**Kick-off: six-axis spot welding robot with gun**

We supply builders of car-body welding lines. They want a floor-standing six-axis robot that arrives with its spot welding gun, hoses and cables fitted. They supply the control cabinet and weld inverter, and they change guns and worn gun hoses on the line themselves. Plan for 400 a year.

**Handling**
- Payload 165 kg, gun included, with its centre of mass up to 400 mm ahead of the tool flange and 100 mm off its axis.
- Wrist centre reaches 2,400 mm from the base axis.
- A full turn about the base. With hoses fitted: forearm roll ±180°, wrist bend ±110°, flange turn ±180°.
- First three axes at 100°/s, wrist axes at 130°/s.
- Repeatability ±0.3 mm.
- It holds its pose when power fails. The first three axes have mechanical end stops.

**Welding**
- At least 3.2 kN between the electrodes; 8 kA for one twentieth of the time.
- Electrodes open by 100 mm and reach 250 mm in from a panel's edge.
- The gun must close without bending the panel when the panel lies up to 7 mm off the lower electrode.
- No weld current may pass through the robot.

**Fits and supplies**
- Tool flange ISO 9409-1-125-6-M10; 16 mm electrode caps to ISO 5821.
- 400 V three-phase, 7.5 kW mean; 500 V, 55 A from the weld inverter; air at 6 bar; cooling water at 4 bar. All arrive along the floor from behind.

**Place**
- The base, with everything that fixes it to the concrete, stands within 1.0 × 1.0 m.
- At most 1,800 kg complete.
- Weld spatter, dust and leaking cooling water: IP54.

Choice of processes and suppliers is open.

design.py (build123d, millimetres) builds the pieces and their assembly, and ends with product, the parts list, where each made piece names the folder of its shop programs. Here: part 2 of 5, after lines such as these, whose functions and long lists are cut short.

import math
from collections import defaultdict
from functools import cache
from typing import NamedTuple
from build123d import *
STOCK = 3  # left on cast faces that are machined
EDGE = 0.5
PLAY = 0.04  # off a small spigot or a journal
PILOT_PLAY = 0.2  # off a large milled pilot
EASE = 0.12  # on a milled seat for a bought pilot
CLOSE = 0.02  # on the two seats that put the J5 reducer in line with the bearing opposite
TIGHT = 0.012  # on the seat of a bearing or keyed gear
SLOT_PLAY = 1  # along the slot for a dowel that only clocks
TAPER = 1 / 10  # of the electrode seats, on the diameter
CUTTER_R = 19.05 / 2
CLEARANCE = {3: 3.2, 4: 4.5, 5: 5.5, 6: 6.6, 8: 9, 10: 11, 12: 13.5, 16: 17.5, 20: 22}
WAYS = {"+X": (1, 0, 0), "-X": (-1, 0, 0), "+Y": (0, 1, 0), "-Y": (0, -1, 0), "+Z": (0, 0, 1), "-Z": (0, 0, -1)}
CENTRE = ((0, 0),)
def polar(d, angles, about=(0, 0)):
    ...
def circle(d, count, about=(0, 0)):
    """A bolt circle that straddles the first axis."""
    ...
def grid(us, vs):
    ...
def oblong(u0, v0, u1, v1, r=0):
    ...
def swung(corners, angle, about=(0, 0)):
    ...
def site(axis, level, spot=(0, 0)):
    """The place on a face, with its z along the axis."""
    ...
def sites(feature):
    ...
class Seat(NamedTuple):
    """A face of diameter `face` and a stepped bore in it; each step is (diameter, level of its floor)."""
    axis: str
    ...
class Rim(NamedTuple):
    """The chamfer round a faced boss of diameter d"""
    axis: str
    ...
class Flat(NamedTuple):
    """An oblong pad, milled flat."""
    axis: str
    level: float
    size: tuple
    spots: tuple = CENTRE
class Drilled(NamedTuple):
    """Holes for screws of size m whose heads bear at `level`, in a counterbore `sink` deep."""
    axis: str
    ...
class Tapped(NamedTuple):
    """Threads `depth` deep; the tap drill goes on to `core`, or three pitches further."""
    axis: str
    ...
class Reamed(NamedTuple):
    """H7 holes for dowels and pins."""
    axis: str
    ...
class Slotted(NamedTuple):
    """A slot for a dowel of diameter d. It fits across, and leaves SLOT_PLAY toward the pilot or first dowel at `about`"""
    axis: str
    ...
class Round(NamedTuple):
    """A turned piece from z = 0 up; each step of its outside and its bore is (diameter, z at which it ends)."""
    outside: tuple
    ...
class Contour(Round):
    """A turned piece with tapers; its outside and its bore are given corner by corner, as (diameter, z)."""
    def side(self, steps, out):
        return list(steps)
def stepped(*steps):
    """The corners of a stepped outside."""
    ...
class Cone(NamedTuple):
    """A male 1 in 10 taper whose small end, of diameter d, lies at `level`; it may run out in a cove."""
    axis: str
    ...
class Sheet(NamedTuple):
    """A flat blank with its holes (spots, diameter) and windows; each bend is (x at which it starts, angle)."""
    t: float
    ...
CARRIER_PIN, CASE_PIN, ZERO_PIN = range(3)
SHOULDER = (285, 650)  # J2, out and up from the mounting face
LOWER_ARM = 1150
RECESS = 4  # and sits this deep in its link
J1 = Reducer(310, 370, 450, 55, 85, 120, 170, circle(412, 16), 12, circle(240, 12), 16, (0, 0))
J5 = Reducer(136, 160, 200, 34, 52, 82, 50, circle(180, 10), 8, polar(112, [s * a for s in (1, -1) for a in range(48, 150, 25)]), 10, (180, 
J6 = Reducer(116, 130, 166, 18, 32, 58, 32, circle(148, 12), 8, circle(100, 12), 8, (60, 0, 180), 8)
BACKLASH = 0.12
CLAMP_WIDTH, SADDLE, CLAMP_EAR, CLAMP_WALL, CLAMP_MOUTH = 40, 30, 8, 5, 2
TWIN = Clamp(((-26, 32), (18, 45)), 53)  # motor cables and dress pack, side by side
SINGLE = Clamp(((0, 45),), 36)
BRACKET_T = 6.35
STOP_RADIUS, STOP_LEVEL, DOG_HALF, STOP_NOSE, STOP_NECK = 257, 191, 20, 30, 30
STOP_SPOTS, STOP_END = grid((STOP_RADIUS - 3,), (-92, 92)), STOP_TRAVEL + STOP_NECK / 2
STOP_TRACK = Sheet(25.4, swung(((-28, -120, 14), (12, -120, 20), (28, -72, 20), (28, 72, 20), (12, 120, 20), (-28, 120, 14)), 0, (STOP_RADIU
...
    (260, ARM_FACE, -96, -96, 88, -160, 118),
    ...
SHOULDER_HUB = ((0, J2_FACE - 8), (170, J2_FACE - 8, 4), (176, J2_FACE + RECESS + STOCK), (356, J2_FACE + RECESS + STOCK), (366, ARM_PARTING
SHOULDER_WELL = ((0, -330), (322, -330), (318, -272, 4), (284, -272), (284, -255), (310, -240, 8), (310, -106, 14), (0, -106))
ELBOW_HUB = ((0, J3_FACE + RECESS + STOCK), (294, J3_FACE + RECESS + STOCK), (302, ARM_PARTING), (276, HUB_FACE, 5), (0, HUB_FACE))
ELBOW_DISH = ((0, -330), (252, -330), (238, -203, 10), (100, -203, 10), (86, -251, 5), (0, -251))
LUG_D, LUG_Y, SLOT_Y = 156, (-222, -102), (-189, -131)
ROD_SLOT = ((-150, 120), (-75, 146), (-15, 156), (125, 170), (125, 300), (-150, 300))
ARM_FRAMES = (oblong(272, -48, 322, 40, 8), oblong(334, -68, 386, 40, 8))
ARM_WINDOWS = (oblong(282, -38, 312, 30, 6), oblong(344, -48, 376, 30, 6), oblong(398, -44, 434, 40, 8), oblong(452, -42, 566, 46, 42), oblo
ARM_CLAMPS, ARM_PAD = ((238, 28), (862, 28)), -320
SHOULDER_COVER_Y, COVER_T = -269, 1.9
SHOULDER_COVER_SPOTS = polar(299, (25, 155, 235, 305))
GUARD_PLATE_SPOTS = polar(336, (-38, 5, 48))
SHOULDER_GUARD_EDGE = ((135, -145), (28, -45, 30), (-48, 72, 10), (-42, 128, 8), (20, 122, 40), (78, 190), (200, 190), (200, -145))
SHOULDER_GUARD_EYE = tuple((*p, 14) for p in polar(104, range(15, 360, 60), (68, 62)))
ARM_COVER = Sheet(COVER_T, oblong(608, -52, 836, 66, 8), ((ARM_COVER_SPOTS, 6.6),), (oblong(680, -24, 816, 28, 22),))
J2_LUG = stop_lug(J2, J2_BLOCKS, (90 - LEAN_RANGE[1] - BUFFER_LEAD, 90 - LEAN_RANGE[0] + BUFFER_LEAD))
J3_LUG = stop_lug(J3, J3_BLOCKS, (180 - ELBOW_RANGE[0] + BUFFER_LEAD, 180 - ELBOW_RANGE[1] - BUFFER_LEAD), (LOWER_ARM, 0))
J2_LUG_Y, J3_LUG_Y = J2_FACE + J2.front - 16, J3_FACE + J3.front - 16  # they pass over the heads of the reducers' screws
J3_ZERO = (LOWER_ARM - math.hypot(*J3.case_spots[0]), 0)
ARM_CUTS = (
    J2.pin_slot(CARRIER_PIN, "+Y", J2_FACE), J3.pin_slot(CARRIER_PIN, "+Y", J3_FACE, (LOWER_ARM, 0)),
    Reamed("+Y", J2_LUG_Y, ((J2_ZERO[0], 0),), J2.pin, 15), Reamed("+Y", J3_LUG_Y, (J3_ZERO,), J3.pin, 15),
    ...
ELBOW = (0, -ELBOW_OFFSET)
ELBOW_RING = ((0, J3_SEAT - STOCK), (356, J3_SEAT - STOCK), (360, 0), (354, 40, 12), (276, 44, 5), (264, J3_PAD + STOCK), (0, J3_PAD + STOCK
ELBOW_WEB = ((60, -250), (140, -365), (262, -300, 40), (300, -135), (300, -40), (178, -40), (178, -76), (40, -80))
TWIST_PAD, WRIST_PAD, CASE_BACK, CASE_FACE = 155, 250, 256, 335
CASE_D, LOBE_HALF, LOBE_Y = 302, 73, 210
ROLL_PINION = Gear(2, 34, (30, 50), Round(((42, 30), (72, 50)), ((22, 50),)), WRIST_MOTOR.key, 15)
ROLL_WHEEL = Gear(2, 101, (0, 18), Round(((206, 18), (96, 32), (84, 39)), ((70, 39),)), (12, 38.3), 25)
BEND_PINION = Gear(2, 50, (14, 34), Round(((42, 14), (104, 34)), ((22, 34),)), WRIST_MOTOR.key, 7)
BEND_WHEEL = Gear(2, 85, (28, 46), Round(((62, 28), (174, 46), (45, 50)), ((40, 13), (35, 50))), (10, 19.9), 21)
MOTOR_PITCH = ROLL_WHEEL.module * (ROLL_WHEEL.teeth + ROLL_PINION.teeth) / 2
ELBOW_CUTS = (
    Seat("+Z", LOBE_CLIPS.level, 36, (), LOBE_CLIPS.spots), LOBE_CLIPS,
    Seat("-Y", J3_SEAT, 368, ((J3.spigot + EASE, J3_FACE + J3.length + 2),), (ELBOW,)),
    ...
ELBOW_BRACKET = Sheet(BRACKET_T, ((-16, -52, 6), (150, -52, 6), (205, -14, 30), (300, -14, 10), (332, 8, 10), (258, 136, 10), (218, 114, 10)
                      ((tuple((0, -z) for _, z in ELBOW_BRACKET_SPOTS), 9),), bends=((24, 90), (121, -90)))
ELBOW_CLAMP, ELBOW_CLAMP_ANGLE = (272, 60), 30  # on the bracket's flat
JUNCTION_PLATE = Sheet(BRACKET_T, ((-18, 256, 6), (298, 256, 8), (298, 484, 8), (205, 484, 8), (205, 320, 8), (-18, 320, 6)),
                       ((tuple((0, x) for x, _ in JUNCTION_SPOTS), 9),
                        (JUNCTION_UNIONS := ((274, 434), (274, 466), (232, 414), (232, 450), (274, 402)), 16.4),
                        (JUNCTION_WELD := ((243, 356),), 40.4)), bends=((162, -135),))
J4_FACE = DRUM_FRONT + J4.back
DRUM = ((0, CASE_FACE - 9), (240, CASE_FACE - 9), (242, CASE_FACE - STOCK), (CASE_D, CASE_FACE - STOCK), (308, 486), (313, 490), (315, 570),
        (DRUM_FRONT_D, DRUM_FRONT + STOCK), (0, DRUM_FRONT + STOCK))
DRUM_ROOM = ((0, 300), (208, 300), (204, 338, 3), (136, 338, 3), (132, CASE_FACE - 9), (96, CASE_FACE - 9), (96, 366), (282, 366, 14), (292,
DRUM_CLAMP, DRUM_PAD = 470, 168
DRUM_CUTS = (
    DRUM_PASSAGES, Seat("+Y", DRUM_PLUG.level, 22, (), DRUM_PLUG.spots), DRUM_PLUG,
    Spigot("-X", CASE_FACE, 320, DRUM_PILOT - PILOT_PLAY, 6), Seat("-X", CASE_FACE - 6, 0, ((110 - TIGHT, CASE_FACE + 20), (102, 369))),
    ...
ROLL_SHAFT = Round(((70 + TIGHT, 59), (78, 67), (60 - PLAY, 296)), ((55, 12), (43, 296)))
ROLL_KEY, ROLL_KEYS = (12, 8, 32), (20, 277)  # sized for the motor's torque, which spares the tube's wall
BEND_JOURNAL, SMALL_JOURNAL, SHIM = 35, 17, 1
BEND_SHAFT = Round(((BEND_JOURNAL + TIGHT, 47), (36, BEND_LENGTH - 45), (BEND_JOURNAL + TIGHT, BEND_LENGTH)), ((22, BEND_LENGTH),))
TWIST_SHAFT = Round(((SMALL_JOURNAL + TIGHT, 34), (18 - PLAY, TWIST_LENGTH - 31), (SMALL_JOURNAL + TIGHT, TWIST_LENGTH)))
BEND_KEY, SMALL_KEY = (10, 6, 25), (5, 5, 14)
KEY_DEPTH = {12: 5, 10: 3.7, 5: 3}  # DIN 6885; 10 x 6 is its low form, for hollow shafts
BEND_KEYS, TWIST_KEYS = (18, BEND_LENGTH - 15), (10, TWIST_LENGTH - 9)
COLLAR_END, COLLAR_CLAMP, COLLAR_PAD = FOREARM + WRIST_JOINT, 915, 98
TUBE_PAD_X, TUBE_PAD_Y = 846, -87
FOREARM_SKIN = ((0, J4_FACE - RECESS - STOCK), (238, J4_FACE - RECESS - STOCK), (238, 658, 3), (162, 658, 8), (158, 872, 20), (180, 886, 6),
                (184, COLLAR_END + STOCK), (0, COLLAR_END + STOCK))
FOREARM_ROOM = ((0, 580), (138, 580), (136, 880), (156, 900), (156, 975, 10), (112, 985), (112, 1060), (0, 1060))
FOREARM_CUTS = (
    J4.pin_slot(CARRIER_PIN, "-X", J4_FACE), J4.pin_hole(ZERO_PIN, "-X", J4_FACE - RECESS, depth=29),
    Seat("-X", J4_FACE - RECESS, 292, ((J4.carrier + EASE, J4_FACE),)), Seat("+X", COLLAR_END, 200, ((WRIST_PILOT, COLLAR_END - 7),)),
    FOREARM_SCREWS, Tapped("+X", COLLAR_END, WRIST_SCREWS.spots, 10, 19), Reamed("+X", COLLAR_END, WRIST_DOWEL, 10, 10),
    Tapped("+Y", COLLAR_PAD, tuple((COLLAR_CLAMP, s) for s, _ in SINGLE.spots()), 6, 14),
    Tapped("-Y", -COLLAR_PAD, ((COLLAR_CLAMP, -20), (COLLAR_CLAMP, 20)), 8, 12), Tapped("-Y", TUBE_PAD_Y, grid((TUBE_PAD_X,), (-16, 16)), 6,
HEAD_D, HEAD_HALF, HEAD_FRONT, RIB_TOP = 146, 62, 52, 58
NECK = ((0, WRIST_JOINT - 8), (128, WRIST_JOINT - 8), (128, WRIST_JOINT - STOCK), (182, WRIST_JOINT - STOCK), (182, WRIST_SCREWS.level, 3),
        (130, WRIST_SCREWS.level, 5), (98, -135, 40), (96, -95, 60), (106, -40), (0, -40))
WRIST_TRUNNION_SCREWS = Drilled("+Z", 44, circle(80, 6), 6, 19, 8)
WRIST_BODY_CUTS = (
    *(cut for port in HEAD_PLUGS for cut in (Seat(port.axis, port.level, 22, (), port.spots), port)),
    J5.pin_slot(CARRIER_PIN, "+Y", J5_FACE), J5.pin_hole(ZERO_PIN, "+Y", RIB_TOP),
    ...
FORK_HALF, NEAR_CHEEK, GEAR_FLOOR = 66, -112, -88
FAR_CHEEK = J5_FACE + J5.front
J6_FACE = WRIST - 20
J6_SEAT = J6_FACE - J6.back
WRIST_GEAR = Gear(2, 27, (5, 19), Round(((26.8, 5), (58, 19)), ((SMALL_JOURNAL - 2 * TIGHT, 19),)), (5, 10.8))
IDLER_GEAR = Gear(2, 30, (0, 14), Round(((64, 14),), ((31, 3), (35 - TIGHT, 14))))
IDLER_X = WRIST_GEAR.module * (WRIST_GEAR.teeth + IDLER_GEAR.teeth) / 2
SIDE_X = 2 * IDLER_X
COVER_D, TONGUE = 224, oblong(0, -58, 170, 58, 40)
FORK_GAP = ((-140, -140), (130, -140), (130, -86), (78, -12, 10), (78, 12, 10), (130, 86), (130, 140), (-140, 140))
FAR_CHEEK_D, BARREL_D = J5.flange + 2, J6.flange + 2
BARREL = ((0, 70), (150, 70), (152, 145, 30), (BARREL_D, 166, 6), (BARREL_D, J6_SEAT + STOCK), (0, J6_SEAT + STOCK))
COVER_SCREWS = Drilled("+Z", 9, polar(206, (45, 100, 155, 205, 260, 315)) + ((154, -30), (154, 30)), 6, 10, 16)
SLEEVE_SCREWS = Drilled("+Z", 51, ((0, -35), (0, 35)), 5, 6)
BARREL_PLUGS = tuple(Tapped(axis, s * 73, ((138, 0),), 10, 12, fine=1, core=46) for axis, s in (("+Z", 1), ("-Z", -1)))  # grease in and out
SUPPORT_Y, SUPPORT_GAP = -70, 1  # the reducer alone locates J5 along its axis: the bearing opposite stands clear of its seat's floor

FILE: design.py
TILT_CUTS = (
    *(cut for port in BARREL_PLUGS for cut in (Seat(port.axis, port.level, 22, (), port.spots), port)),
    J5.pin_slot(CASE_PIN, "+Y", FAR_CHEEK), J5.pin_hole(ZERO_PIN, "+Y", FAR_CHEEK, depth=28), J6.pin_slot(CASE_PIN, "+X", J6_SEAT),
    Flat("-Y", NEAR_CHEEK, (320, 250), ((30, 0),)),
    Seat("-Y", GEAR_FLOOR + 2, 134, ((125 - TIGHT, SUPPORT_Y + SUPPORT_GAP), (116, -FORK_HALF + 3))),
    Seat("-Y", -82, 83, ((54, -12),), ((SIDE_X, 0),)),
    Seat("+Y", FAR_CHEEK, 216, ((J5.spigot + CLOSE, FORK_HALF - 3),)), Rim("+Y", FAR_CHEEK, FAR_CHEEK_D),
    Seat("+X", J6_SEAT, 180, ((J6.spigot + EASE, J6_FACE - J6.length - 2), (60, SIDE_X - 2))), Rim("+X", J6_SEAT, BARREL_D),
    Tapped("-Y", NEAR_CHEEK, COVER_SCREWS.spots, 6, 13),
    Tapped("-Y", -82, tuple((SIDE_X + u, v) for u, v in SLEEVE_SCREWS.spots), 5, 9),
    Tapped("+Y", FAR_CHEEK, J5.case_spots, J5.case_m, 16), Tapped("+X", J6_SEAT, J6.case_spots, J6.case_m, 13),
    Reamed("-Y", NEAR_CHEEK, COVER_DOWELS := polar(206, (72, 288)), 6, 10))
COVER_CROWN = ((0, 0), (COVER_D - 2, 0), (COVER_D - 5, 20, 5), (188, 22, 3), (162, 52, 8), (0, 52))
COVER_PLUG = Tapped("+Z", 10, ((136, 0),), 10, 14, True, 1)
COVER_CUTS = (Flat("-Z", 0, (320, 250), ((30, 0),)), Reamed("-Z", 0, ((IDLER_X, 0),), 12, 20),
              Reamed("-Z", 0, COVER_DOWELS[:1], 6, 8), Slotted("-Z", 0, COVER_DOWELS[1:], 6, 8, COVER_DOWELS[0]),
              COVER_SCREWS, Seat("+Z", COVER_PLUG.level, 22, (), COVER_PLUG.spots), COVER_PLUG)
CARTRIDGE_BORE = ((42 - TIGHT, 12), (36, 39), (42 - TIGHT, 51))
WRIST_TRUNNION = Round(((60 - PILOT_PLAY, 26), (100 + TIGHT, 47), (106, 51)), CARTRIDGE_BORE)  # its bearing centres it before its screws are drawn tight
BEARING_SLEEVE = Round(((54 - PLAY, 46), (82, 51)), CARTRIDGE_BORE)
CROSS_SHAFT, CROSS_KEYS = Round(((SMALL_JOURNAL + TIGHT, 18), (20 + TIGHT, 69), (SMALL_JOURNAL + TIGHT, 88))), (9, 79)
IDLER_PIN = Round(((15 + TIGHT, 11), (20, 17), (12.03, 35)))
REDUCER_COVER = Round(((J5.flange, 8), (166, 38)), ((J5.spigot + EASE, 32), (0, 38)))
REDUCER_COVER_SCREWS = Drilled("+Z", 8, J5.case_spots, J5.case_m, 9)
REDUCER_PLUG = Tapped("+Z", 38, CENTRE, 10, 7, True, 1)
REDUCER_COVER_CUTS = (REDUCER_COVER_SCREWS, REDUCER_PLUG, J5.pin_hole(ZERO_PIN, "+Z", 8, depth=9))
J5_SCREWS = Drilled("-Z", -64, J5.spots, J5.m, 65, 20)
TOOL_PILOT = 80
TOOL_FLANGE = Round(((160, 24),), ((J6.carrier + EASE, RECESS), (0, 16), (TOOL_PILOT, 24)))  # ISO 9409-1-125-6-M10; its web closes the J6 grease room
TOOL_SPOTS, TOOL_DOWEL = circle(125, 6), polar(125, (0,))
FLANGE_SCREWS = Drilled("+Z", 12, J6.spots, J6.m, 9, 13)
TOOL_FLANGE_CUTS = (FLANGE_SCREWS, Tapped("+Z", 24, TOOL_SPOTS, 10, 25, True), Reamed("+Z", 24, TOOL_DOWEL, 10, 10),
                    J6.pin_slot(CARRIER_PIN, "+Z", 24, depth=21), J6.pin_hole(ZERO_PIN, "+Z", 24, depth=25))

# ---------------------------------------------------------------- gun; z = 0 is the tool flange, x points to the caps
ADAPTER_LENGTH = 125
ADAPTER = Round(((TOOL_PILOT - PLAY, 5), (156, ADAPTER_LENGTH + 5), (TOOL_PILOT - PLAY, ADAPTER_LENGTH + 10)), ((50, ADAPTER_LENGTH + 10),))
GUN_SPOTS, GUN_DOWEL = (tuple((v, u) for u, v in spots) for spots in (TOOL_SPOTS, TOOL_DOWEL))
ADAPTER_CUTS = (Drilled("+Z", ADAPTER_LENGTH + 5, GUN_SPOTS, 10, 66), Drilled("-Z", 5, GUN_SPOTS, 10, 66),
                Slotted("+Z", ADAPTER_LENGTH + 5, GUN_DOWEL, 10, 12), Reamed("-Z", 5, GUN_DOWEL, 10, 10))
TRANSFORMER_HALF, TRANSFORMER_X, TRANSFORMER_Z = 75, (-305, 95), (-365, -222)
# Two dowels in each joint of the frame carry its moment, and keep the tool point when the gun is taken out from between its cheeks
TOP_SPOTS, TOP_PINS = grid((-52, -17, 18), (-140,)), grid((-76, 42), (-140,))
CHEEK_SPOTS, CHEEK_PINS = grid((-120, -45, 30), (-275,)), grid((-98, 8), (-275,))
LEG_SPOTS, LEG_PINS = grid((-24, 2, 28), (-405,)), grid((-47, 51), (-405,))
SIDE_SPOTS = grid((-135, 45), (-335,))
PIVOT, CYLINDER_PIVOT, PIN_D = (15, -730), (-205, -458), 25


def from_pivot(*spots):
    return tuple((PIVOT[0] + u, PIVOT[1] + v) for u, v in spots)


def over_dowels(plate, pair):
    """A hole and a slot for two dowels that are fast in another piece, so that their distance may scatter"""
    return Reamed("+Z", plate.t, pair[:1], 10, plate.t + 1), Slotted("+Z", plate.t, pair[1:], 10, plate.t + 1, pair[0])


GUN_CHEEK = Sheet(15.88, ((-92, -125, 4), (-150, -225, 10), (-144, -300, 6), (58, -300, 6), (58, -125, 4)))
GUN_CHEEK_CUTS = (Drilled("+Z", GUN_CHEEK.t, TOP_SPOTS + CHEEK_SPOTS, 10, GUN_CHEEK.t + 1), Reamed("+Z", GUN_CHEEK.t, CHEEK_PINS, 10, GUN_CHEEK.t + 1),
                  *over_dowels(GUN_CHEEK, TOP_PINS))
GUN_SIDE = Sheet(15.88, ((-168, -240, 8), (-174, -380, 8), (-150, -392, 6), (-148, -436, 6), (72, -436, 6), (72, -290, 6), (50, -240, 8)),
                 windows=(oblong(-88, -378, 8, -312, 8),))
GUN_CLIP = Tapped("+Z", GUN_SIDE.t, ((-112, -352),), 6, GUN_SIDE.t + 1, True)
GUN_SIDE_CUTS = (GUN_CLIP, Drilled("+Z", GUN_SIDE.t, CHEEK_SPOTS + SIDE_SPOTS + LEG_SPOTS, 10, GUN_SIDE.t + 1),
                 *over_dowels(GUN_SIDE, CHEEK_PINS), *over_dowels(GUN_SIDE, LEG_PINS))
GUN_LEG = Sheet(19.05, ((-62, -378, 4), (-70, -645, 60), (-58, -750, 30), (18, -786, 40), (92, -778, 20), (104, -698, 12), (40, -698, 30), (10, -655, 40),
                        (18, -555, 30), (66, -533, 10), (66, -378, 4)))
LEG_HALF = TRANSFORMER_HALF - GUN_LEG.t

# Equaliser: the cylinder's brackets carry the lower arm and rock about the pivot. Two springs hold them back against a pin of the frame;
# once the upper cap bears on the sheet with 240 N, the lower cap rises to meet it, by 8 mm at most
EQUALISER_PIN_SPOT, EQUALISER_STUD_SPOT, FLOAT_PLAY = (-62, 205), (-12, 205), 4  # from the pivot; the play of the pin in the brackets
FLOAT = math.degrees(FLOAT_PLAY / math.hypot(*EQUALISER_PIN_SPOT))
BRACKET_HALF, BRACKET_PLATE = 41.5, 12.7
BRACKET_OUT = BRACKET_HALF + BRACKET_PLATE
CYLINDER_BUSH = (20, 23, 12)
FLOAT_HOLE = Reamed("+Z", BRACKET_PLATE, swung([EQUALISER_PIN_SPOT], -FLOAT / 2, PIVOT), 20 + FLOAT_PLAY, 14)
EQUALISER_PIN = Round(((20, TRANSFORMER_HALF - 40), (PIN_D, TRANSFORMER_HALF + 40), (20, 2 * TRANSFORMER_HALF)))
EQUALISER_STUD = Round(((20, 12), (PIN_D, 12 + 2 * BRACKET_HALF), (20, 24 + 2 * BRACKET_HALF)))
EQUALISER_SPRING, EQUALISER_YS, POCKET_FLOOR = (16, 2.5, 11, 77), (-18, 18), 5  # outside, wire, coils, free length
EQUALISER_LENGTH = EQUALISER_STUD_SPOT[0] - EQUALISER_PIN_SPOT[0] + 2 * POCKET_FLOOR


def spring_pockets(pin):
    return Drilled("+X", -POCKET_FLOOR, tuple((0, pin.length / 2 + y) for y in EQUALISER_YS), 10, 9, PIN_D / 2 + POCKET_FLOOR + 1, 5)


LEG_CLIP = (5, -764)
LEG_BUSH = Round(((35, 1.5), (28, 16.5)), ((PIN_D, 16.5),))
GUN_LEG_CUTS = (Seat("+Z", GUN_LEG.t, 0, ((28, -0.5),), (PIVOT,)), Tapped("+Z", GUN_LEG.t, (LEG_CLIP,), 6, GUN_LEG.t + 1, True),
                Tapped("+Z", GUN_LEG.t, LEG_SPOTS, 10, GUN_LEG.t + 1, True), Reamed("+Z", GUN_LEG.t, LEG_PINS, 10, GUN_LEG.t + 1),
                Reamed("+Z", GUN_LEG.t, from_pivot(EQUALISER_PIN_SPOT), 19.97, GUN_LEG.t + 1))
TOP_HALF, TOP_T, TOP_X = TRANSFORMER_HALF + GUN_SIDE.t, 30, (-90, 82)
GUN_SCREWS = Drilled("-Z", -20, GUN_SPOTS, 10, 21, TOP_T - 19)
HORN_SPOTS = ((-22, -20), (22, -20))
TOP_CUTS = (Seat("+Z", 0, 0, ((TOOL_PILOT, -6),)), Slotted("+Z", 0, GUN_DOWEL, 10, 12), GUN_SCREWS, Tapped("+X", TOP_X[1], HORN_SPOTS, 8, 16),
            *(kind(axis, s * TOP_HALF, tuple((x, z + ADAPTER_LENGTH) for x, z in spots), 10, depth)
              for axis, s in (("-Y", -1), ("+Y", 1)) for kind, spots, depth in ((Tapped, TOP_SPOTS, 22), (Reamed, TOP_PINS, 17))))
HOSE_HORN = Sheet(BRACKET_T, oblong(-14, -46, 195, 46, 8), ((tuple((0, y) for y, _ in HORN_SPOTS), 9),), (oblong(65, -24, 135, 24, 20),), ((20, 90),))
HORN_CLAMP = 170  # along the horn's flat; the clamp passes the forearm with the wrist fully bent
VALVE_SPOTS = ((-238, -575), (-188, -520))
HOLDER_PINS = ((112, -26), (-25, -85))  # from the pivot; they take the weld force
CYLINDER_BRACKET = Sheet(BRACKET_PLATE, ((-60, -440, 40), (-180, -400, 20), (-255, -420, 15), (-255, -592, 8), (-165, -592, 8), (-150, -535, 30), (-76, -535, 20), (-66, -660, 60),
                                         (-56, -760, 40), (-36, -840, 22), (12, -840, 22), (50, -788, 40), (150, -778, 20), (150, -734, 20), (50, -700, 30), (8, -660, 40),
                                         (22, -505, 20)))
CYLINDER_BRACKET_CUTS = (Tapped("+Z", BRACKET_PLATE, VALVE_SPOTS, 6, 14, True), Reamed("+Z", BRACKET_PLATE, (CYLINDER_PIVOT,), CYLINDER_BUSH[1], 14), FLOAT_HOLE,
                         Reamed("+Z", BRACKET_PLATE, from_pivot(EQUALISER_STUD_SPOT), 19.97, 14), Reamed("+Z", BRACKET_PLATE, from_pivot((0, 0), *HOLDER_PINS), PIN_D, 14))
# Three pistons give 6550 N at 6 bar, which is 3600 N at the caps
CYLINDER_SQUARE, CYLINDER_Z, CYLINDER_BORE, CYLINDER_STROKE, CYLINDER_FORCE = 78, (-300, 58), 70, 70, 6550
PISTONS, PISTON_T = (-280, -180, -80), 16

LEVER_HALF, LEVER_EYE, EYE_HALF = 25, (112, 226), 10
HOLDER_HUB, LEVER_HUB = 23, 22.7  # half widths between the bushes: the holder is clamped, the lever has end float
TIP, UPPER_ARM_AT, LOWER_ARM_AT = (430, 3), (135, 98), (125, -85)
ARM_D, ARM_LENGTH, ARM_GRIP, ARM_BOSS = 40, 175, 60, 60
SHANK_D, SHANK_WALL, SHANK_GRIP, SHANK_BEND = 30, 11, 55, 55
CAP_D, CAP_LENGTH, CAP_GAUGE, CAP_GRIP = 16, 20, 12, 8  # ISO 5821, on the 1 in 10 taper of ISO 1089
LEVER = ((-38, -36, 32), (32, -36, 30), (34, 30, 40), (66, 62, 30), (198, 64), (198, 146), (104, 146, 12), (152, 250, 24), (98, 264, 24), (30, 150, 60), (-38, 40, 40))
HOLDER = ((-120, -58, 8), (-120, -112, 8), (120, -118, 8), (126, -133, 5), (188, -133), (188, -30), (142, 4, 20), (88, 4, 20), (56, -52, 30))
SLIT_WIDTH, SLIT_D = 2, 100
BUS_SPOTS, BUS_Y = ((-102, -85), (-74, -85)), -17
SHUNT_PITCH = 28
LEVER_TERMINAL, TERMINAL_Y = grid((58, 58 + SHUNT_PITCH), (100,)), 31
LEVER_SCREWS = Drilled("-Y", -LEVER_HALF + 2, ((160, 132), (183, 132)), 8, LEVER_HALF - 2, 6)
HOLDER_SCREWS = Drilled("-Y", -LEVER_HALF + 2, ((150, -119), (173, -119)), 8, LEVER_HALF - 2, 6)
LEVER_SLIT, HOLDER_SLIT = (175, 158), (165, -145)  # where the saw's centre stops
LEVER_CUTS = (
    Seat("-Y", -LEVER_HUB, 60, ((32, LEVER_HALF + 2),)), Seat("+Y", LEVER_HUB, 60),
    Seat("-Y", -EYE_HALF, 104, ((22, 13),), (LEVER_EYE,)), Seat("+Y", EYE_HALF, 104, (), (LEVER_EYE,)),
    Flat("+X", UPPER_ARM_AT[0] + ARM_GRIP, (86, 110), ((0, 105),)),
    Seat("+X", UPPER_ARM_AT[0] + ARM_GRIP, 0, ((ARM_D, UPPER_ARM_AT[0]),), ((0, UPPER_ARM_AT[1]),)),
    LEVER_SCREWS, Tapped("+Y", LEVER_HALF, LEVER_SCREWS.spots, 8, LEVER_HALF, True),
    Flat("+Y", TERMINAL_Y, (90, 60), ((72, 100),)), Tapped("+Y", TERMINAL_Y, LEVER_TERMINAL, 10, 22))
HOLDER_CUTS = (
    Seat("-Y", -HOLDER_HUB, 52, ((32, LEVER_HALF + 2),), HOLDER_PINS), Seat("+Y", HOLDER_HUB, 52, (), HOLDER_PINS), Flat("-Y", BUS_Y, (84, 84), ((-96, -85),)),
    Flat("+X", LOWER_ARM_AT[0] + ARM_GRIP, (86, 136), ((0, -80),)),
    Seat("+X", LOWER_ARM_AT[0] + ARM_GRIP, 0, ((ARM_D, LOWER_ARM_AT[0]),), ((0, LOWER_ARM_AT[1]),)),
    HOLDER_SCREWS, Tapped("+Y", LEVER_HALF, HOLDER_SCREWS.spots, 8, LEVER_HALF, True), Tapped("-Y", BUS_Y, BUS_SPOTS, 10, 19))

# Foil shunts: 9 kA for a twentieth of the time heats as 2000 A do, 3.5 A/mm2
SHUNT_WIDTH, SHUNT_T, SHUNT_END = 36, 16, 26
TERMINAL_SPOTS, BUS_TERMINAL = (grid((-114, -114 + SHUNT_PITCH), (z,)) for z in (-384, -434))
FRONT_TERMINAL = grid((122,), (-318, -318 - SHUNT_PITCH))
BUS_BAR = Sheet(9.53, ((-134, -418, 4), (-134, -780, 70), (-104, -840, 24), (-42, -840, 6), (-42, -790, 6), (-66, -765, 20), (-66, -570, 20), (-72, -550, 20), (-72, -418, 4)),
                ((BUS_TERMINAL + from_pivot(*BUS_SPOTS), 11),))

# Both poles of the weld circuit are held in phenolic bushes only, so that no weld current reaches the frame or the robot
PIVOT_BUSH = Round(((48, BRACKET_HALF - HOLDER_HUB), (32.05, BRACKET_HALF - 1)), ((PIN_D + 2 * PLAY, BRACKET_HALF - 1),))  # its bore closes as it is pressed in
EYE_FLANGE = 4
EYE_BUSH = Round(((46, EYE_FLANGE), (22.05, EYE_FLANGE + EYE_HALF - 0.2)), ((16.1, EYE_FLANGE + EYE_HALF - 0.2),))
CLEVIS_HALF, CLEVIS_PIN_D, CLEVIS_HEAD, E_CLIP = 25, 16, 4.5, (12, 23, 1.3)  # the clip is DIN 6799
CLIP_AT = CLEVIS_HEAD + 2 * CLEVIS_HALF + 0.3
CLEVIS_PIN = Round(((25, CLEVIS_HEAD), (CLEVIS_PIN_D - PLAY, CLIP_AT), (E_CLIP[0], CLIP_AT + E_CLIP[2] + 0.05), (CLEVIS_PIN_D - PLAY, CLEVIS_HEAD + 55)))
PIN_HALF = TRANSFORMER_HALF + 0.4  # the washer seats on the pin's end, clear of the leg
PIVOT_PIN = Round(((36, 6), (PIN_D - PLAY, 6 + 2 * PIN_HALF)))
PIVOT_THREAD = Tapped("+Z", PIVOT_PIN.length, CENTRE, 12, 22)
HOLDER_PIN = Round(((36, 6), (PIN_D - PLAY, 5 + 2 * BRACKET_OUT)))  # short of the stack, which its screw clamps
HOLDER_THREAD = PIVOT_THREAD._replace(level=HOLDER_PIN.length)
PIN_WASHER = (13, 35, 5)

# Each shank wedges in its arm with a 1 in 10 taper, which carries, conducts and seals; a set screw keeps it
SHANK_TAPER = Cone("-X", 0, SHANK_D - TAPER * SHANK_GRIP, SHANK_GRIP + 2)
SOCKET = tuple((SHANK_D - 2 * TIGHT - TAPER * depth, ARM_LENGTH - depth) for depth in (SHANK_GRIP + 3, EDGE))
ELECTRODE_ARM = Contour(stepped((ARM_D - PLAY, ARM_LENGTH)), ((0, 0), (0, 100), (16, 100), (16, SOCKET[0][1]), *SOCKET, (SOCKET[1][0] + 2 * EDGE, ARM_LENGTH)))
SHANK_GRUB = Tapped("-Y", -ARM_D / 2, ((0, 140),), 6, 9, True)
# Water enters behind the inner tube, leaves it inside the cap and comes back round it
WATER_IN, WATER_OUT = Tapped("-Y", -18, ((0, 80),), 10, 9, fine=1, core=18), Tapped("+Y", 18, ((0, 109),), 10, 13, True, 1)
WATER_TUBE, WATER_TUBE_START = (4, 3), 87
WATER_TUBE_SEAT = Drilled("+Z", 100, CENTRE, 4, 26, size=3.9)
ELECTRODE_ARM_CUTS = (*(cut for port in (WATER_IN, WATER_OUT) for cut in (Seat(port.axis, port.level, 22, (), port.spots), port)), SHANK_GRUB)
TRANSFORMER_PORTS = Tapped("+X", TRANSFORMER_X[1], ((-40, -250), (-40, -290)), 10, 10, fine=1)


# ---------------------------------------------------------------- modelling steps
def outline(corners):
    """A polygon; a third number rounds that corner."""
    with BuildSketch() as sketch:
        Polygon(*[c[:2] for c in corners], align=None)
        for u, v, r in (c for c in corners if len(c) > 2 and c[2]):
            fillet(sketch.vertices().sort_by_distance((u, v, 0))[0], r)
    face = sketch.face()
    return face if face.normal_at().Z > 0 else -face


def revolved(section):
    """A solid about z from corners (diameter, z)."""
    with BuildPart() as part:
        revolve(Plane.XZ * outline([(d / 2, *rest) for d, *rest in section]), Axis.Z)
    return part.part


def turn(axis, section, spot=(0, 0), mode=Mode.ADD):
    add(site("+" + axis, 0, spot) * revolved(section), mode=mode)


def rod(d, start, end):
    return (0, start), (d, start), (d, end), (0, end)


def slab(axis, start, end, corners, draft=0, mode=Mode.ADD):
    """Extrudes an outline along X, Y or Z; with draft it narrows toward the end."""
    face = site("-Y" if axis == "Y" else "+" + axis, start) * outline(corners)
    way = Vector(WAYS["+" + axis]) * (end - start)
    extrude(face if face.normal_at().dot(way) > 0 else -face, way.length, taper=draft, mode=mode)


def machine(*features, at=Location()):
    for feature in features:
        if isinstance(feature, Flat):
            with BuildPart() as pass_over:
                with BuildSketch():
                    RectangleRounded(*feature.size, CUTTER_R)
                extrude(amount=25)
            cutter = pass_over.part
        elif isinstance(feature, Slotted):
            toward = (sites(feature)[0].inverse() * site(feature.axis, feature.level, feature.about)).position
            with BuildPart() as slot:
                with BuildSketch():
                    SlotCenterToCenter(SLOT_PLAY, feature.d, math.degrees(math.atan2(toward.Y, toward.X)))
                extrude(amount=-feature.depth)
            cutter = slot.part
        else:
            cutter = revolved(feature.section())
        add([at * place * cutter for place in sites(feature)], mode=Mode.SUBTRACT)


def cast(skin, room, cuts):
    """A casting: its skin, less the cored room, then machined."""
    with BuildPart() as part:
        add(skin)
        if room:
            add(room, mode=Mode.SUBTRACT)
        machine(*cuts)
    return part.part


def turned(piece, *cuts):
    with BuildPart() as part:
        turn("Z", piece.section())
        machine(*cuts)
    return part.part


def keyway(width, reach, length):
    slab("Z", -1, length + 1, oblong(0, -width / 2, reach, width / 2), mode=Mode.SUBTRACT)


def key_seat(d, key, z):
    width, _, length = key
    with BuildSketch(Plane.YZ.offset(d / 2 - KEY_DEPTH[width])) as slot:
        with Locations((0, z)):
            SlotOverall(length, width, rotation=90)
    extrude(slot.sketch, 10, mode=Mode.SUBTRACT)


def flank(module, teeth):
    """Radius and half the tooth's angle along a 20 degree involute, from root to tip."""
    pitch = module * teeth / 2
    base, root, tip = pitch * math.cos(math.radians(20)), pitch - 1.25 * module, pitch + module
    involute = lambda r: math.sqrt((r / base) ** 2 - 1) - math.acos(base / r)
    half = lambda r: (math.pi * module / 2 - BACKLASH) / (2 * pitch) + involute(pitch) - involute(max(r, base))
    return [(r := root + (tip - root) * k / 5, half(r)) for k in range(6)]


def tooth_ring(teeth, point):
    """The outline of all teeth, the first on +x; point(k, side) lies on the first tooth's flank."""
    rise, fall = ([Vector(point(k, side)) for k in range(6)] for side in (-1, 1))
    onward = rise[0].rotate(Axis.Z, 360 / teeth)
    tooth = [Edge.make_spline(rise), Edge.make_line(rise[-1], fall[-1]), Edge.make_spline(fall[::-1]), Edge.make_line(fall[0], onward)]
    return Wire([edge.rotate(Axis.Z, k * 360 / teeth) for k in range(teeth) for edge in tooth])


def spur(gear, *cuts):
    side = flank(gear.module, gear.teeth)
    teeth = tooth_ring(gear.teeth, lambda k, s: (side[k][0] * math.cos(side[k][1]), s * side[k][0] * math.sin(side[k][1]), gear.span[0]))
    with BuildPart() as part:
        turn("Z", gear.blank.section())
        turn("Z", oblong(2 * side[0][0] - 1, gear.span[0], 2 * side[-1][0] + 2, gear.span[1]), mode=Mode.SUBTRACT)
        extrude(Face(teeth), gear.span[1] - gear.span[0], dir=(0, 0, 1), mode=Mode.ADD)
        turn("Z", [(0, 0), *gear.blank.side(gear.blank.bore, -1), (0, gear.blank.length)], mode=Mode.SUBTRACT)
        if gear.keyway:
            keyway(*gear.keyway, gear.blank.length)
        if gear.grub:
            machine(gear.grub_hole())
        machine(*cuts)
    return part.part


def blank(sheet):
    edge, windows = outline(sheet.corners), [outline(w) for w in sheet.windows]
    with BuildSketch() as flat:
        add(edge)
        for window in windows:
            add(window, mode=Mode.SUBTRACT)
        for spots, d in sheet.holes:
            with Locations(*spots):
                Circle(d / 2, mode=Mode.SUBTRACT)
    return flat.face()


def folded(sheet, *cuts):
    """Flange by flange and bend by bend; the cuts are made in the last flange."""
    flat, start = blank(sheet), -1000
    with BuildPart() as part:
        for k, (x, angle) in enumerate((*sheet.bends, (1000, 0))):
            flange = Solid.extrude((flat & outline(oblong(start, -1000, x, 1000))).face(), (0, 0, sheet.t))
            add(sheet.flange(k) * flange)
            if angle:
                line = Axis((x, 0, sheet.t + sheet.radius), (0, -1, 0)) if angle > 0 else Axis((x, 0, -sheet.radius), (0, 1, 0))
                revolve(sheet.flange(k) * flange.faces().sort_by(Axis.X)[-1], line.located(sheet.flange(k)), abs(angle))
            start = x + sheet.allowance(angle)
        machine(*cuts, at=sheet.flange(len(sheet.bends)))
    return part.part


def clamp_threads(clamp, spot, angle):
    return Tapped("+Z", BRACKET_T, polar(2 * clamp.screw, (angle, angle + 180), spot), 6, BRACKET_T + 1, True)


POST_THREADS = clamp_threads(TWIN, (POST_CLAMP, 0), 0)
ELBOW_THREADS = clamp_threads(TWIN, ELBOW_CLAMP, 90 + ELBOW_CLAMP_ANGLE)
HORN_THREADS = clamp_threads(SINGLE, (HORN_CLAMP, 0), 90)


# ---------------------------------------------------------------- base
def make_floor_plate():
    with BuildPart() as part:
        add(folded(FLOOR_PLATE))
        chamfer(part.edges().group_by(Axis.Z)[-1], FLOOR_CHAMFER)
        machine(*FLOOR_CUTS)
    return part.part


def tub_rib(toward, start, width, top):
    """A rib on the inside of the tub, from the radius `start` out into its wall"""
    with BuildPart() as rib:
        slab("Z", 30, top, swung(oblong(start, -width / 2, 340, width / 2, 10), math.degrees(math.atan2(toward[1], toward[0]))), 1.2)
        turn("Z", ((0, 20), (584, 20), (636, TUB_HEIGHT), (0, TUB_HEIGHT)), mode=Mode.INTERSECT)
    return rib.part


@cache
def base_casting():
    with BuildPart() as skin:
        slab("Z", -STOCK, FOOT_T, FOOT, 2)
        turn("Z", TUB)
        slab("Z", -STOCK, DUCT_TOP, DUCT, 1)
        for x, y in STOP_SPOTS:
            turn("Z", ((0, STOP_LEVEL - 12), (44, STOP_LEVEL - 12), (42, STOP_LEVEL + STOCK), (0, STOP_LEVEL + STOCK)), (x, y))
            add(tub_rib((x, y), 240, 60, STOP_LEVEL - 10))
        add(tub_rib(J1_ZERO[0], 281, 36, ZERO_POST))
    with BuildPart() as room:
        slab("Z", DUCT_FLOOR, DUCT_CEILING, DUCT_ROOM)
        slab("Z", 0, DUCT_TOP, DRY_WALL, mode=Mode.SUBTRACT)
        turn("Z", rod(PEDESTAL_LAND, PEDESTAL_CEILING, DUCT_TOP), mode=Mode.SUBTRACT)
        slab("Z", DUCT_FLOOR, DUCT_CEILING, DRY_ROOM)
        turn("X", rod(GROMMET_D, -300, -260), (BASE_CLAMPS["base"][1], DUCT_FLOOR + SADDLE))
        turn("Z", ((0, -10), (320, -10), (300, PEDESTAL_CEILING, 12), (104, PEDESTAL_CEILING, 12), (104, 170), (0, 170)))
        for y0, y1 in ((-190, -6), (20, 190)):
            slab("X", DUCT_END - 20, -400, oblong(y0, 22, y1, DUCT_CEILING, 8))
        slab("X", DUCT_END - 20, DUCT_END + 6, oblong(POWER_SPOT[0] - 24, 16, POWER_SPOT[0] + 24, 132, 4))  # clears the socket's screws
        for hatch in HATCHES:
            slab("Z", DUCT_CEILING - 5, DUCT_TOP + 15, hatch)
    return skin.part, room.part


def make_base():
    return cast(*base_casting(), BASE_CUTS)


@cache
def fork_bracket_casting():
    with BuildPart() as skin:
        slab("X", *FORK_X, FORK_LOOP, 2)
        slab("X", *FORK_X[::-1], FORK_SLOT, 2, Mode.SUBTRACT)
        fillet(skin.edges().group_by(Axis.X)[-1], 5)
        slab("X", FORK_X[0], -26, oblong(-58, -5, 58, 34, 5), 2)
    return skin.part, None


def make_fork_bracket():
    return cast(*fork_bracket_casting(), FORK_CUTS)


def make_hatch_cover():
    return folded(HATCH_COVER)


def make_hatch_gasket():
    return folded(HATCH_GASKET)


def make_stop_track():
    return folded(STOP_TRACK, STOP_SCREWS)


def make_stop_pin():
    return turned(STOP_PIN, STOP_THREAD)


def make_stop_block():
    with BuildPart() as part:
        slab("Z", 0, BLOCK_HEIGHT, oblong(BLOCK_X[0], -BLOCK_HALF, BLOCK_X[1], BLOCK_HALF))
        machine(BLOCK_SCREWS, *BUFFER_THREADS.values())
    return part.part


def make_connector_plate():
    return folded(CONNECTOR_PLATE, *CONNECTOR_CUTS)


def make_encoder_board():
    with BuildPart() as part:
        with BuildSketch():
            Rectangle(*BOARD_SIZE)
        extrude(amount=BOARD_T)
        machine(BOARD_SCREWS)
    return part.part


def make_cable_sleeve():
    return turned(CABLE_SLEEVE, SLEEVE_THREADS)


def make_cable_mouth():
    return turned(CABLE_MOUTH)


def make_centre_gear():
    return spur(CENTRE_GEAR, CENTRE_GEAR_SCREWS)


def make_swing_pinion():
    return spur(SWING_PINION)


# ---------------------------------------------------------------- turret
def tapered(section, start, end, axis, span, profile):
    """A rib or plate with draft along y, trimmed to its profile as seen along another axis."""
    with BuildPart() as part:
        slab("Y", start, end, section, 1)
        slab(axis, *span, profile, mode=Mode.INTERSECT)
    return part.part

@cache
def turret_casting():
    x, y = J1_MOTOR
    with BuildPart() as skin:
        # the cradle that carries the balancer
        slab("Y", 0, SIDE_Y, SIDE_WALL, 1)
        slab("X", -420, 20, KEEL, mode=Mode.SUBTRACT)
        slab("Y", 0, 52, FAR_WALL, 2)
        turn("Y", ((0, SIDE_Y + 40), (160, SIDE_Y + 40), (TRUNNION_BOSS, SIDE_Y - 13), (0, SIDE_Y - 13)), TRUNNION)
        turn("Y", ((0, 10), (160, 10), (TRUNNION_BOSS, 65), (0, 65)), TRUNNION)
        for pad in SIDE_PADS:
            slab("Y", SIDE_Y + 2, PAD_Y - 4, pad, 10)
        slab("Y", SIDE_Y + 2, PAD_Y, oblong(-390, 460, -288, 496, 8), 10)
        slab("Y", -290, PAD_Y, oblong(SIDE_CLAMP[0] - 25, SIDE_CLAMP[1] - 72, SIDE_CLAMP[0] + 25, SIDE_CLAMP[1] + 72, 8), 2)
        # the hub over the J1 reducer, with its motor pad
        turn("Z", ((0, J1_FACE + J1.back - STOCK), (456, J1_FACE + J1.back - STOCK), (470, DECK, 12), (170, DECK), (150, DECK + 5), (0, DECK + 5)))
        add(tapered(oblong(x - 96, 284, x + 96, 360), y - 92, y + 114, "Z", (280, J1_PAD + STOCK), oblong(x - 97, y - 92, x + 97, y + 114, 28)))
        for side in (-1, 1):
            slab("Y", 0, side * DOG_HALF, oblong(-278, J1_FACE + J1.back + 2, -220, 310, 5), 2)  # the dog for the J1 stop
        slab("Z", DECK - 2, DECK + 5, oblong(48, -200, 128, -108, 10))
        # the cheek that carries the J2 reducer, on a ribbed leg
        turn("Y", ((0, 0), (470, 0), (464, 44, 14), (424, 52, 10), (412, 92, 20), (284, 96, 6), (270, J2_PAD + STOCK), (0, J2_PAD + STOCK)), SHOULDER)
        slab("Y", 0, 40, CHEEK_LEG, 3)
        slab("Y", 0, EAR_T, swung(oblong(215, -17, J2_ZERO[0] + 16, 17, 12), 90 + J2_ZERO[1], SHOULDER), 3)
        for end in (-150, 200):
            add(tapered(oblong(90, 299, 411, DECK - 1), 0, end, "Z", (295, DECK), ((100, -150), (414, -50, 30), (414, 170, 30), (100, 200))))
        for rib in (148, 268, 376):
            add(tapered(oblong(rib, 310, rib + 28, 530), 30, 165, "X", (0, 500), ((30, 320), (165, 320), (165, 345), (80, 520), (30, 520))))
        add(tapered(oblong(378, 310, 404, 420), 0, -48, "X", (0, 500), ((10, 320), (10, 410), (-48, 345), (-48, 320))))
    with BuildPart() as room:
        slab("X", -420, 0, CRADLE)
        turn("Z", rod(172, DECK - 5, DECK + 6), mode=Mode.SUBTRACT)
        slab("Y", SIDE_Y - 20, 80, ARCH)
        turn("Z", ((0, 210), (362, 210), (362, 269), (286, 269), (284, 308, 6), (108, 308), (108, 360), (0, 360)))
        turn("Z", ((0, 271), (86, 271), (106, 330), (106, 360), (0, 360)), J1_MOTOR)
        turn("Y", ((0, -20), (372, -20), (372, 59), (320, 59), (312, 76, 8), (106, 76), (106, 130), (0, 130)), SHOULDER)
        turn("Y", rod(52, SIDE_Y - 30, 85), TRUNNION)
    return skin.part, room.part


def make_turret():
    return cast(*turret_casting(), TURRET_CUTS)


def make_hose_guard():
    return folded(HOSE_GUARD)


def make_clamp_post():
    return folded(CLAMP_POST, POST_THREADS)


def saddle_section(clamp):
    with BuildSketch() as section:
        Rectangle(2 * clamp.screw + 16, SADDLE, align=(Align.CENTER, Align.MAX))
        fillet(section.vertices().group_by(Axis.Y)[0], 3)
        for x, d in clamp.bores:
            with Locations((x, 0)):
                Circle(d / 2, mode=Mode.SUBTRACT)
    return section.face()


def strap_section(clamp):
    with BuildSketch() as section:
        Rectangle(2 * clamp.screw + 16, 2 * CLAMP_EAR)
        for grow, mode in ((CLAMP_WALL, Mode.ADD), (0, Mode.SUBTRACT)):
            for x, d in clamp.bores:
                with Locations((x, 0)):
                    Circle(d / 2 + grow, mode=mode)
        Rectangle(200, 100, align=(Align.CENTER, Align.MAX), mode=Mode.SUBTRACT)
        fillet([v for v in section.vertices() if v.Y > 1 and abs(v.X) < clamp.screw], 5)
    return section.face()


def clamp_holes(clamp):
    return Drilled("+Z", CLAMP_EAR, clamp.spots(), 6, CLAMP_EAR + SADDLE + 1)


def clamp_half(clamp, section):
    with BuildPart() as part:
        extrude(Plane.XZ * section, CLAMP_WIDTH / 2, both=True)
        for x, d in clamp.bores:
            half, mouth = CLAMP_WIDTH / 2, d + 2 * CLAMP_MOUTH + 2
            turn("Y", ((0, -half - 1), (mouth, -half - 1), (d, CLAMP_MOUTH - half), (d, half - CLAMP_MOUTH), (mouth, half + 1), (0, half + 1)), (x, 0), Mode.SUBTRACT)  # flared mouths
        machine(clamp_holes(clamp))
    return part.part


def make_twin_saddle():
    return clamp_half(TWIN, saddle_section(TWIN))


def make_twin_strap():
    return clamp_half(TWIN, strap_section(TWIN))


def make_hose_saddle():
    return clamp_half(SINGLE, saddle_section(SINGLE))


def make_hose_strap():
    return clamp_half(SINGLE, strap_section(SINGLE))


# ---------------------------------------------------------------- balancer
@cache
def balancer_can_casting():
    with BuildPart() as skin:
        turn("Z", ((0, CAN_REAR - 7), (126, CAN_REAR - 7), (134, CAN_REAR - 2), (CAN_D, CAN_REAR + 8, 14), (CAN_D, 64, 20), (CAN_D - 8, 84, 40),
                   (CAN_D - 8, 226, 20), (CAN_D + 2, 242, 10), (CAN_D + 2, CAN_FRONT + STOCK), (0, CAN_FRONT + STOCK)))
        turn("Z", ((0, -62), (CAN_D - 4, -62), (CAN_D + 10, -48, 8), (CAN_D + 10, 48, 8), (CAN_D - 4, 62), (0, 62)))
        turn("Y", ((0, -CAN_BOSS - STOCK), (88, -CAN_BOSS - STOCK), (94, -120), (94, 120), (88, CAN_BOSS + STOCK), (0, CAN_BOSS + STOCK)))
        turn("X", ((0, 130), (40, 130), (30, 162, 4), (0, 162)), (0, 30))  # blank boss
    with BuildPart() as room:
        turn("Z", ((0, CAN_REAR - 40), (80, CAN_REAR - 40), (80, CAN_REAR + 20), (CAN_BORE, CAN_REAR + 22, 8), (CAN_BORE, CAN_FRONT - 20),
                   (CAN_BORE - 4, CAN_FRONT - 10), (CAN_BORE - 4, CAN_FRONT + 40), (0, CAN_FRONT + 40)))
    return skin.part, room.part


def make_balancer_can():
    return cast(*balancer_can_casting(), CAN_CUTS)


@cache
def front_plate_casting():
    with BuildPart() as skin:
        turn("Z", ((44, -8), (256, -8), (258, -STOCK), (CAN_D + 6, -STOCK), (CAN_D + 3, FRONT_PLATE_T - 2, 3), (112, FRONT_PLATE_T - 2),
                   (100, FRONT_PLATE_T + STOCK), (48, FRONT_PLATE_T + STOCK), (42, -STOCK)))
    return skin.part, None


def make_front_plate():
    return cast(*front_plate_casting(), FRONT_PLATE_CUTS)


def can_cap_blank():
    with BuildSketch() as flat:
        Circle(62)
        with Locations(*CAP_SCREWS.spots):
            Circle(CLEARANCE[6] / 2, mode=Mode.SUBTRACT)
    return flat.face()


def make_can_cap():
    with BuildPart() as part:
        extrude(can_cap_blank(), CAP_SCREWS.level)
    return part.part


def make_rod_bush():
    return turned(ROD_BUSH, BUSH_SCREWS, BUSH_NIPPLE)


def make_balancer_rod():
    with BuildPart() as part:
        turn("Z", rod(ROD_D - 2 * PLAY, 0, ROD_LENGTH))
        machine(*ROD_CUTS)
    return part.part


def make_spring_disc():
    return turned(SPRING_DISC)


def spring(outer, wire, *_, length=0):
    with BuildPart() as part:
        turn("Z", oblong(outer - 2 * wire, 0, outer, length or SPRING_LENGTH))
    return part.part


def make_outer_spring():
    return spring(*SPRINGS["Outer spring"])


def make_middle_spring():
    return spring(*SPRINGS["Middle spring"])


def make_inner_spring():
    return spring(*SPRINGS["Inner spring"])


def make_trunnion_pin():
    return turned(TRUNNION_PIN, TRUNNION_SCREWS)


def make_rod_pin():
    return turned(ROD_PIN, ROD_PIN_SCREWS)


# ---------------------------------------------------------------- lower arm
def arm_beam(wall):
    """The beam between the hubs, or the room in it."""
    sections = [Plane.YZ.offset(x) * outline((
        (outer + wall, near_front + wall, 14 - wall / 2), (ARM_PARTING, front + wall), (inner - wall, front + 8 + wall, 16 - wall / 2),
        (inner - wall, back - 8 - wall, 16 - wall / 2), (ARM_PARTING, back - wall), (outer + wall, near_back - wall, 14 - wall / 2)))
        for x, outer, inner, near_front, near_back, front, back in ARM_ROWS]
    with BuildPart() as beam:
        loft(sections)
    return beam.part


@cache
def lower_arm_casting():
    with BuildPart() as skin:
        add(arm_beam(0))
        slab("Z", -200, 200, ((895, -320), (905, ARM_FACE), (975, -272, 60), (1100, -272), (1100, -320)), mode=Mode.SUBTRACT)  # the waist below the elbow
        turn("Y", SHOULDER_HUB)
        turn("Y", ELBOW_HUB, (LOWER_ARM, 0))
        turn("Y", ELBOW_DISH, (LOWER_ARM, 0), Mode.SUBTRACT)
        # the fork for the balancer's rod, and the way to its pin
        turn("Y", ((0, LUG_Y[1]), (LUG_D - 6, LUG_Y[1], 8), (LUG_D, ARM_PARTING), (LUG_D - 6, LUG_Y[0] - STOCK, 6), (0, LUG_Y[0] - STOCK)), ROD_PIN_SPOT)
        turn("Y", ((0, LUG_Y[0] - STOCK), (116, LUG_Y[0] - STOCK, 6), (130, -330), (0, -330)), ROD_PIN_SPOT, Mode.SUBTRACT)
        for x, z in ARM_CLAMPS:
            slab("Y", -240, ARM_PAD, oblong(x - 25, z - 70, x + 25, z + 70, 8), 2)
        for pad in (*ARM_FRAMES, oblong(190, -92, 206, 10, 5)):
            slab("Y", ARM_FACE + 2, ARM_FACE - 9, pad, 12)
        slab("Y", J2_LUG_Y - 56, J2_LUG_Y, J2_LUG, 1.5)
        slab("Y", J3_LUG_Y - 52, J3_LUG_Y, J3_LUG, 1.5)
        for top, spot in ((J2_LUG_Y, (J2_ZERO[0], 0)), (J3_LUG_Y, J3_ZERO)):
            turn("Y", ((0, top - 56), (28, top - 56), (24, top), (0, top)), spot)
    with BuildPart() as well:
        turn("Y", SHOULDER_WELL)
        turn("Y", rod(LUG_D - 4, SHOULDER_COVER_Y - STOCK, -90), ROD_PIN_SPOT, Mode.SUBTRACT)
    with BuildPart() as room:
        add(arm_beam(ARM_WALL))
        slab("Z", -200, 200, ((195, -60), (195, -300), (880, -300), (965, -258), (985, -258), (985, -60)), mode=Mode.INTERSECT)
        for window in ARM_WINDOWS:
            slab("Y", -335, -280, window)
        add(well.part)
        turn("Y", ((0, -90), (144, -90), (134, -180, 16), (60, -186, 8), (50, -228, 8), (0, -228)), (LOWER_ARM, 0))  # grease room
        turn("Y", oblong(228, -186, 268, -130, 8), (LOWER_ARM, 0))
        for angle in (0, 120, 240):
            slab("Y", -176, -134, polar(120, (angle + 20, angle - 20), (LOWER_ARM, 0)) + polar(250, (angle - 14, angle + 14), (LOWER_ARM, 0)))
        slab("Y", *SLOT_Y, ROD_SLOT)
    return skin.part, room.part


def make_lower_arm():
    return cast(*lower_arm_casting(), ARM_CUTS)


def shoulder_cover_blank():
    with BuildSketch() as flat:
        Circle(156)
        with Locations(ROD_PIN_SPOT):
            Circle(65, mode=Mode.SUBTRACT)
        with Locations(*SHOULDER_COVER_SPOTS):
            Circle(CLEARANCE[6] / 2, mode=Mode.SUBTRACT)
    return flat.face()


def make_shoulder_cover():
    with BuildPart() as part:
        extrude(shoulder_cover_blank(), COVER_T)
    return part.part


def shoulder_guard_blank():
    edge, eye = outline(SHOULDER_GUARD_EDGE), outline(SHOULDER_GUARD_EYE)
    with BuildSketch() as flat:
        Circle(177)
        add(edge, mode=Mode.INTERSECT)
        add(eye, mode=Mode.SUBTRACT)
        with Locations(*GUARD_PLATE_SPOTS):
            Circle(CLEARANCE[6] / 2, mode=Mode.SUBTRACT)
    return flat.face()


def make_shoulder_guard():
    with BuildPart() as part:
        extrude(shoulder_guard_blank(), CONNECTOR_PLATE.t, dir=(0, 0, 1))
    return part.part


def make_arm_cover():
    return folded(ARM_COVER)


# ---------------------------------------------------------------- elbow and forearm
@cache
def elbow_housing_casting():
    with BuildPart() as skin:
        turn("Y", ELBOW_RING, ELBOW)
        turn("X", ((0, CASE_BACK), (CASE_D - 5, CASE_BACK, 3), (CASE_D - 3, CASE_FACE + STOCK), (0, CASE_FACE + STOCK)))
        for side in (-1, 1):
            slab("Y", 0, side * 30, ELBOW_WEB, 3)
            for x in (268, 312):
                slab("Y", 0, side * 22, oblong(x - 12, 130, x + 12, 184, 6), 3)  # lugs
        slab("X", WRIST_PAD - STOCK, 330, ((-LOBE_Y, -LOBE_HALF + 2, 20), (0, -LOBE_HALF - 2), (LOBE_Y, -LOBE_HALF + 2, 20),
                                           (LOBE_Y, LOBE_HALF - 2, 20), (0, LOBE_HALF + 2), (-LOBE_Y, LOBE_HALF - 2, 20)))
        # the lantern that sets the J6 motor back
        turn("X", rod(104, TWIST_PAD, 260))
        slab("X", TWIST_PAD - STOCK, TWIST_PAD + 24, oblong(-65, -59, 65, 65, 8))
    with BuildPart() as room:
        turn("Y", ((0, -65), (282, -65), (282, 7), (244, 7), (238, 24, 6), (106, 24), (106, 80), (0, 80)), ELBOW)
        turn("X", ((0, 130), (76, 130), (76, 269), (180, 269, 2), (182, 291), (220, 291, 3), (222, 360), (0, 360)))
        for y in (-MOTOR_PITCH, MOTOR_PITCH):
            turn("X", ((0, 225), (102, 225), (102, 267), (112, 267), (112, 319, 3), (0, 319)), (y, 0))
    return skin.part, room.part


def make_elbow_housing():
    return cast(*elbow_housing_casting(), ELBOW_CUTS)


def make_elbow_bracket():
    return folded(ELBOW_BRACKET, ELBOW_THREADS)


def make_junction_plate():
    return folded(JUNCTION_PLATE)


@cache
def drum_casting():
    with BuildPart() as skin:
        turn("X", DRUM)
        slab("Y", 130, DRUM_PAD, oblong(DRUM_CLAMP - 26, -50, DRUM_CLAMP + 54, 50, 8), 3)
    with BuildPart() as room:
        turn("X", DRUM_ROOM)
    return skin.part, room.part


def make_drum():
    return cast(*drum_casting(), DRUM_CUTS)


@cache
def forearm_casting():
    with BuildPart() as skin:
        turn("X", FOREARM_SKIN)
        for side in (-1, 1):
            slab("Y", side * 50, side * COLLAR_PAD, oblong(COLLAR_CLAMP - 25, -50, COLLAR_CLAMP + 25, 50, 8), 3)
        slab("Y", -60, TUBE_PAD_Y, oblong(TUBE_PAD_X - 14, -28, TUBE_PAD_X + 14, 28, 6), 5)
        slab("Y", 105, 142, oblong(J4_FACE - RECESS - STOCK, -15, 658, 15, 4), 1.5)  # ear for the mastering pin
    with BuildPart() as room:
        turn("X", FOREARM_ROOM)
    return skin.part, room.part


def make_forearm():
    return cast(*forearm_casting(), FOREARM_CUTS)


def make_roll_pinion():
    return spur(ROLL_PINION)


def make_roll_wheel():
    return spur(ROLL_WHEEL)


def make_bend_pinion():
    return spur(BEND_PINION)


def make_bend_wheel():
    return spur(BEND_WHEEL)


def make_roll_shaft():
    with BuildPart() as part:
        turn("Z", ROLL_SHAFT.section())
        for d, z in zip((70, 60), ROLL_KEYS):
            key_seat(d, ROLL_KEY, z)
    return part.part


def keyed_shaft(shaft, journal, key, places):
    with BuildPart() as part:
        turn("Z", shaft.section())
        for z in places:
            key_seat(journal, key, z)
    return part.part


def make_bend_shaft():
    return keyed_shaft(BEND_SHAFT, BEND_JOURNAL, BEND_KEY, BEND_KEYS)


def make_twist_shaft():
    return keyed_shaft(TWIST_SHAFT, SMALL_JOURNAL, SMALL_KEY, TWIST_KEYS)


# ---------------------------------------------------------------- wrist
@cache
def wrist_body_casting():
    with BuildPart() as skin:
        turn("X", NECK)
        turn("Y", ((0, -HEAD_HALF - STOCK), (HEAD_D - 1, -HEAD_HALF - STOCK), (HEAD_D + 2, 0), (HEAD_D - 1, HEAD_HALF + STOCK), (0, HEAD_HALF + STOCK)))
        for side in (-1, 1):
            slab("Y", 0, side * RIB_TOP, oblong(-180, -13, -60, 13), 3)  # ribs along the neck
    with BuildPart() as room:
        turn("X", ((0, -250), (90, -250), (90, -190), (66, -135), (52, -95), (52, -42), (80, -42), (80, 100), (0, 100)))
        turn("Y", ((0, -90), (52, -90), (52, 0), (76, 0), (76, 90), (0, 90)))
    return skin.part, room.part


def make_wrist_body():
    return cast(*wrist_body_casting(), WRIST_BODY_CUTS)


@cache
def tilt_housing_casting():
    with BuildPart() as skin:
        turn("Y", ((0, NEAR_CHEEK - STOCK), (COVER_D, NEAR_CHEEK - STOCK), (COVER_D + 6, 0), (FAR_CHEEK_D, FAR_CHEEK + STOCK), (0, FAR_CHEEK + STOCK)))
        slab("Y", 0, NEAR_CHEEK - STOCK, oblong(0, -62, 174, 62, 44), 2)
        slab("Y", 0, FAR_CHEEK - 2, oblong(0, -60, 160, 60, 44), 5)
        turn("X", BARREL)
    with BuildPart() as room:
        slab("Y", -FORK_HALF, FORK_HALF, FORK_GAP)
        turn("Y", ((0, -130), (190, -130), (186, GEAR_FLOOR, 4), (108, GEAR_FLOOR), (108, 0), (152, 0), (152, 115), (0, 115)))
        slab("Y", -130, GEAR_FLOOR, oblong(0, -42, SIDE_X + 42, 42, 41))  # the gear room
        turn("X", ((0, SIDE_X + 2), (50, SIDE_X + 2), (52, 153), (122, 153), (122, 200), (0, 200)))
    return skin.part, room.part


def make_tilt_housing():
    with BuildPart() as part:
        add(cast(*tilt_housing_casting(), TILT_CUTS))
        chamfer(part.faces().sort_by(Axis.Y)[0].outer_wire().edges(), EDGE)
    return part.part


@cache
def wrist_cover_casting():
    with BuildPart() as skin:
        turn("Z", ((0, -STOCK), (COVER_D - 1, -STOCK), *COVER_CROWN[2:]))
        slab("Z", -STOCK, 12, TONGUE, 3)
        for y in (-42, -18, 18, 42):
            slab("Z", 10, 18, oblong(90, y - 4, 142, y + 4, 3), 8)
    with BuildPart() as room:
        turn("Z", ((0, -8), (182, -8), (172, 18), (150, 44, 6), (0, 44)))
        turn("Z", ((0, -STOCK), (28, -STOCK), (34, 46), (0, 46)), (IDLER_X, 0), Mode.SUBTRACT)  # boss for the idler's pin
    return skin.part, room.part


def make_wrist_cover():
    return cast(*wrist_cover_casting(), COVER_CUTS)


def make_reducer_cover():
    return turned(REDUCER_COVER, *REDUCER_COVER_CUTS)


def make_wrist_trunnion():
    return turned(WRIST_TRUNNION, WRIST_TRUNNION_SCREWS)


def make_bearing_sleeve():
    return turned(BEARING_SLEEVE, SLEEVE_SCREWS)


def make_cross_shaft():
    return keyed_shaft(CROSS_SHAFT, SMALL_JOURNAL, SMALL_KEY, CROSS_KEYS)


def make_wrist_gear():
    return spur(WRIST_GEAR)


def make_idler_gear():
    return spur(IDLER_GEAR)


def make_idler_pin():
    return turned(IDLER_PIN)


def make_tool_flange():
    return turned(TOOL_FLANGE, *TOOL_FLANGE_CUTS)
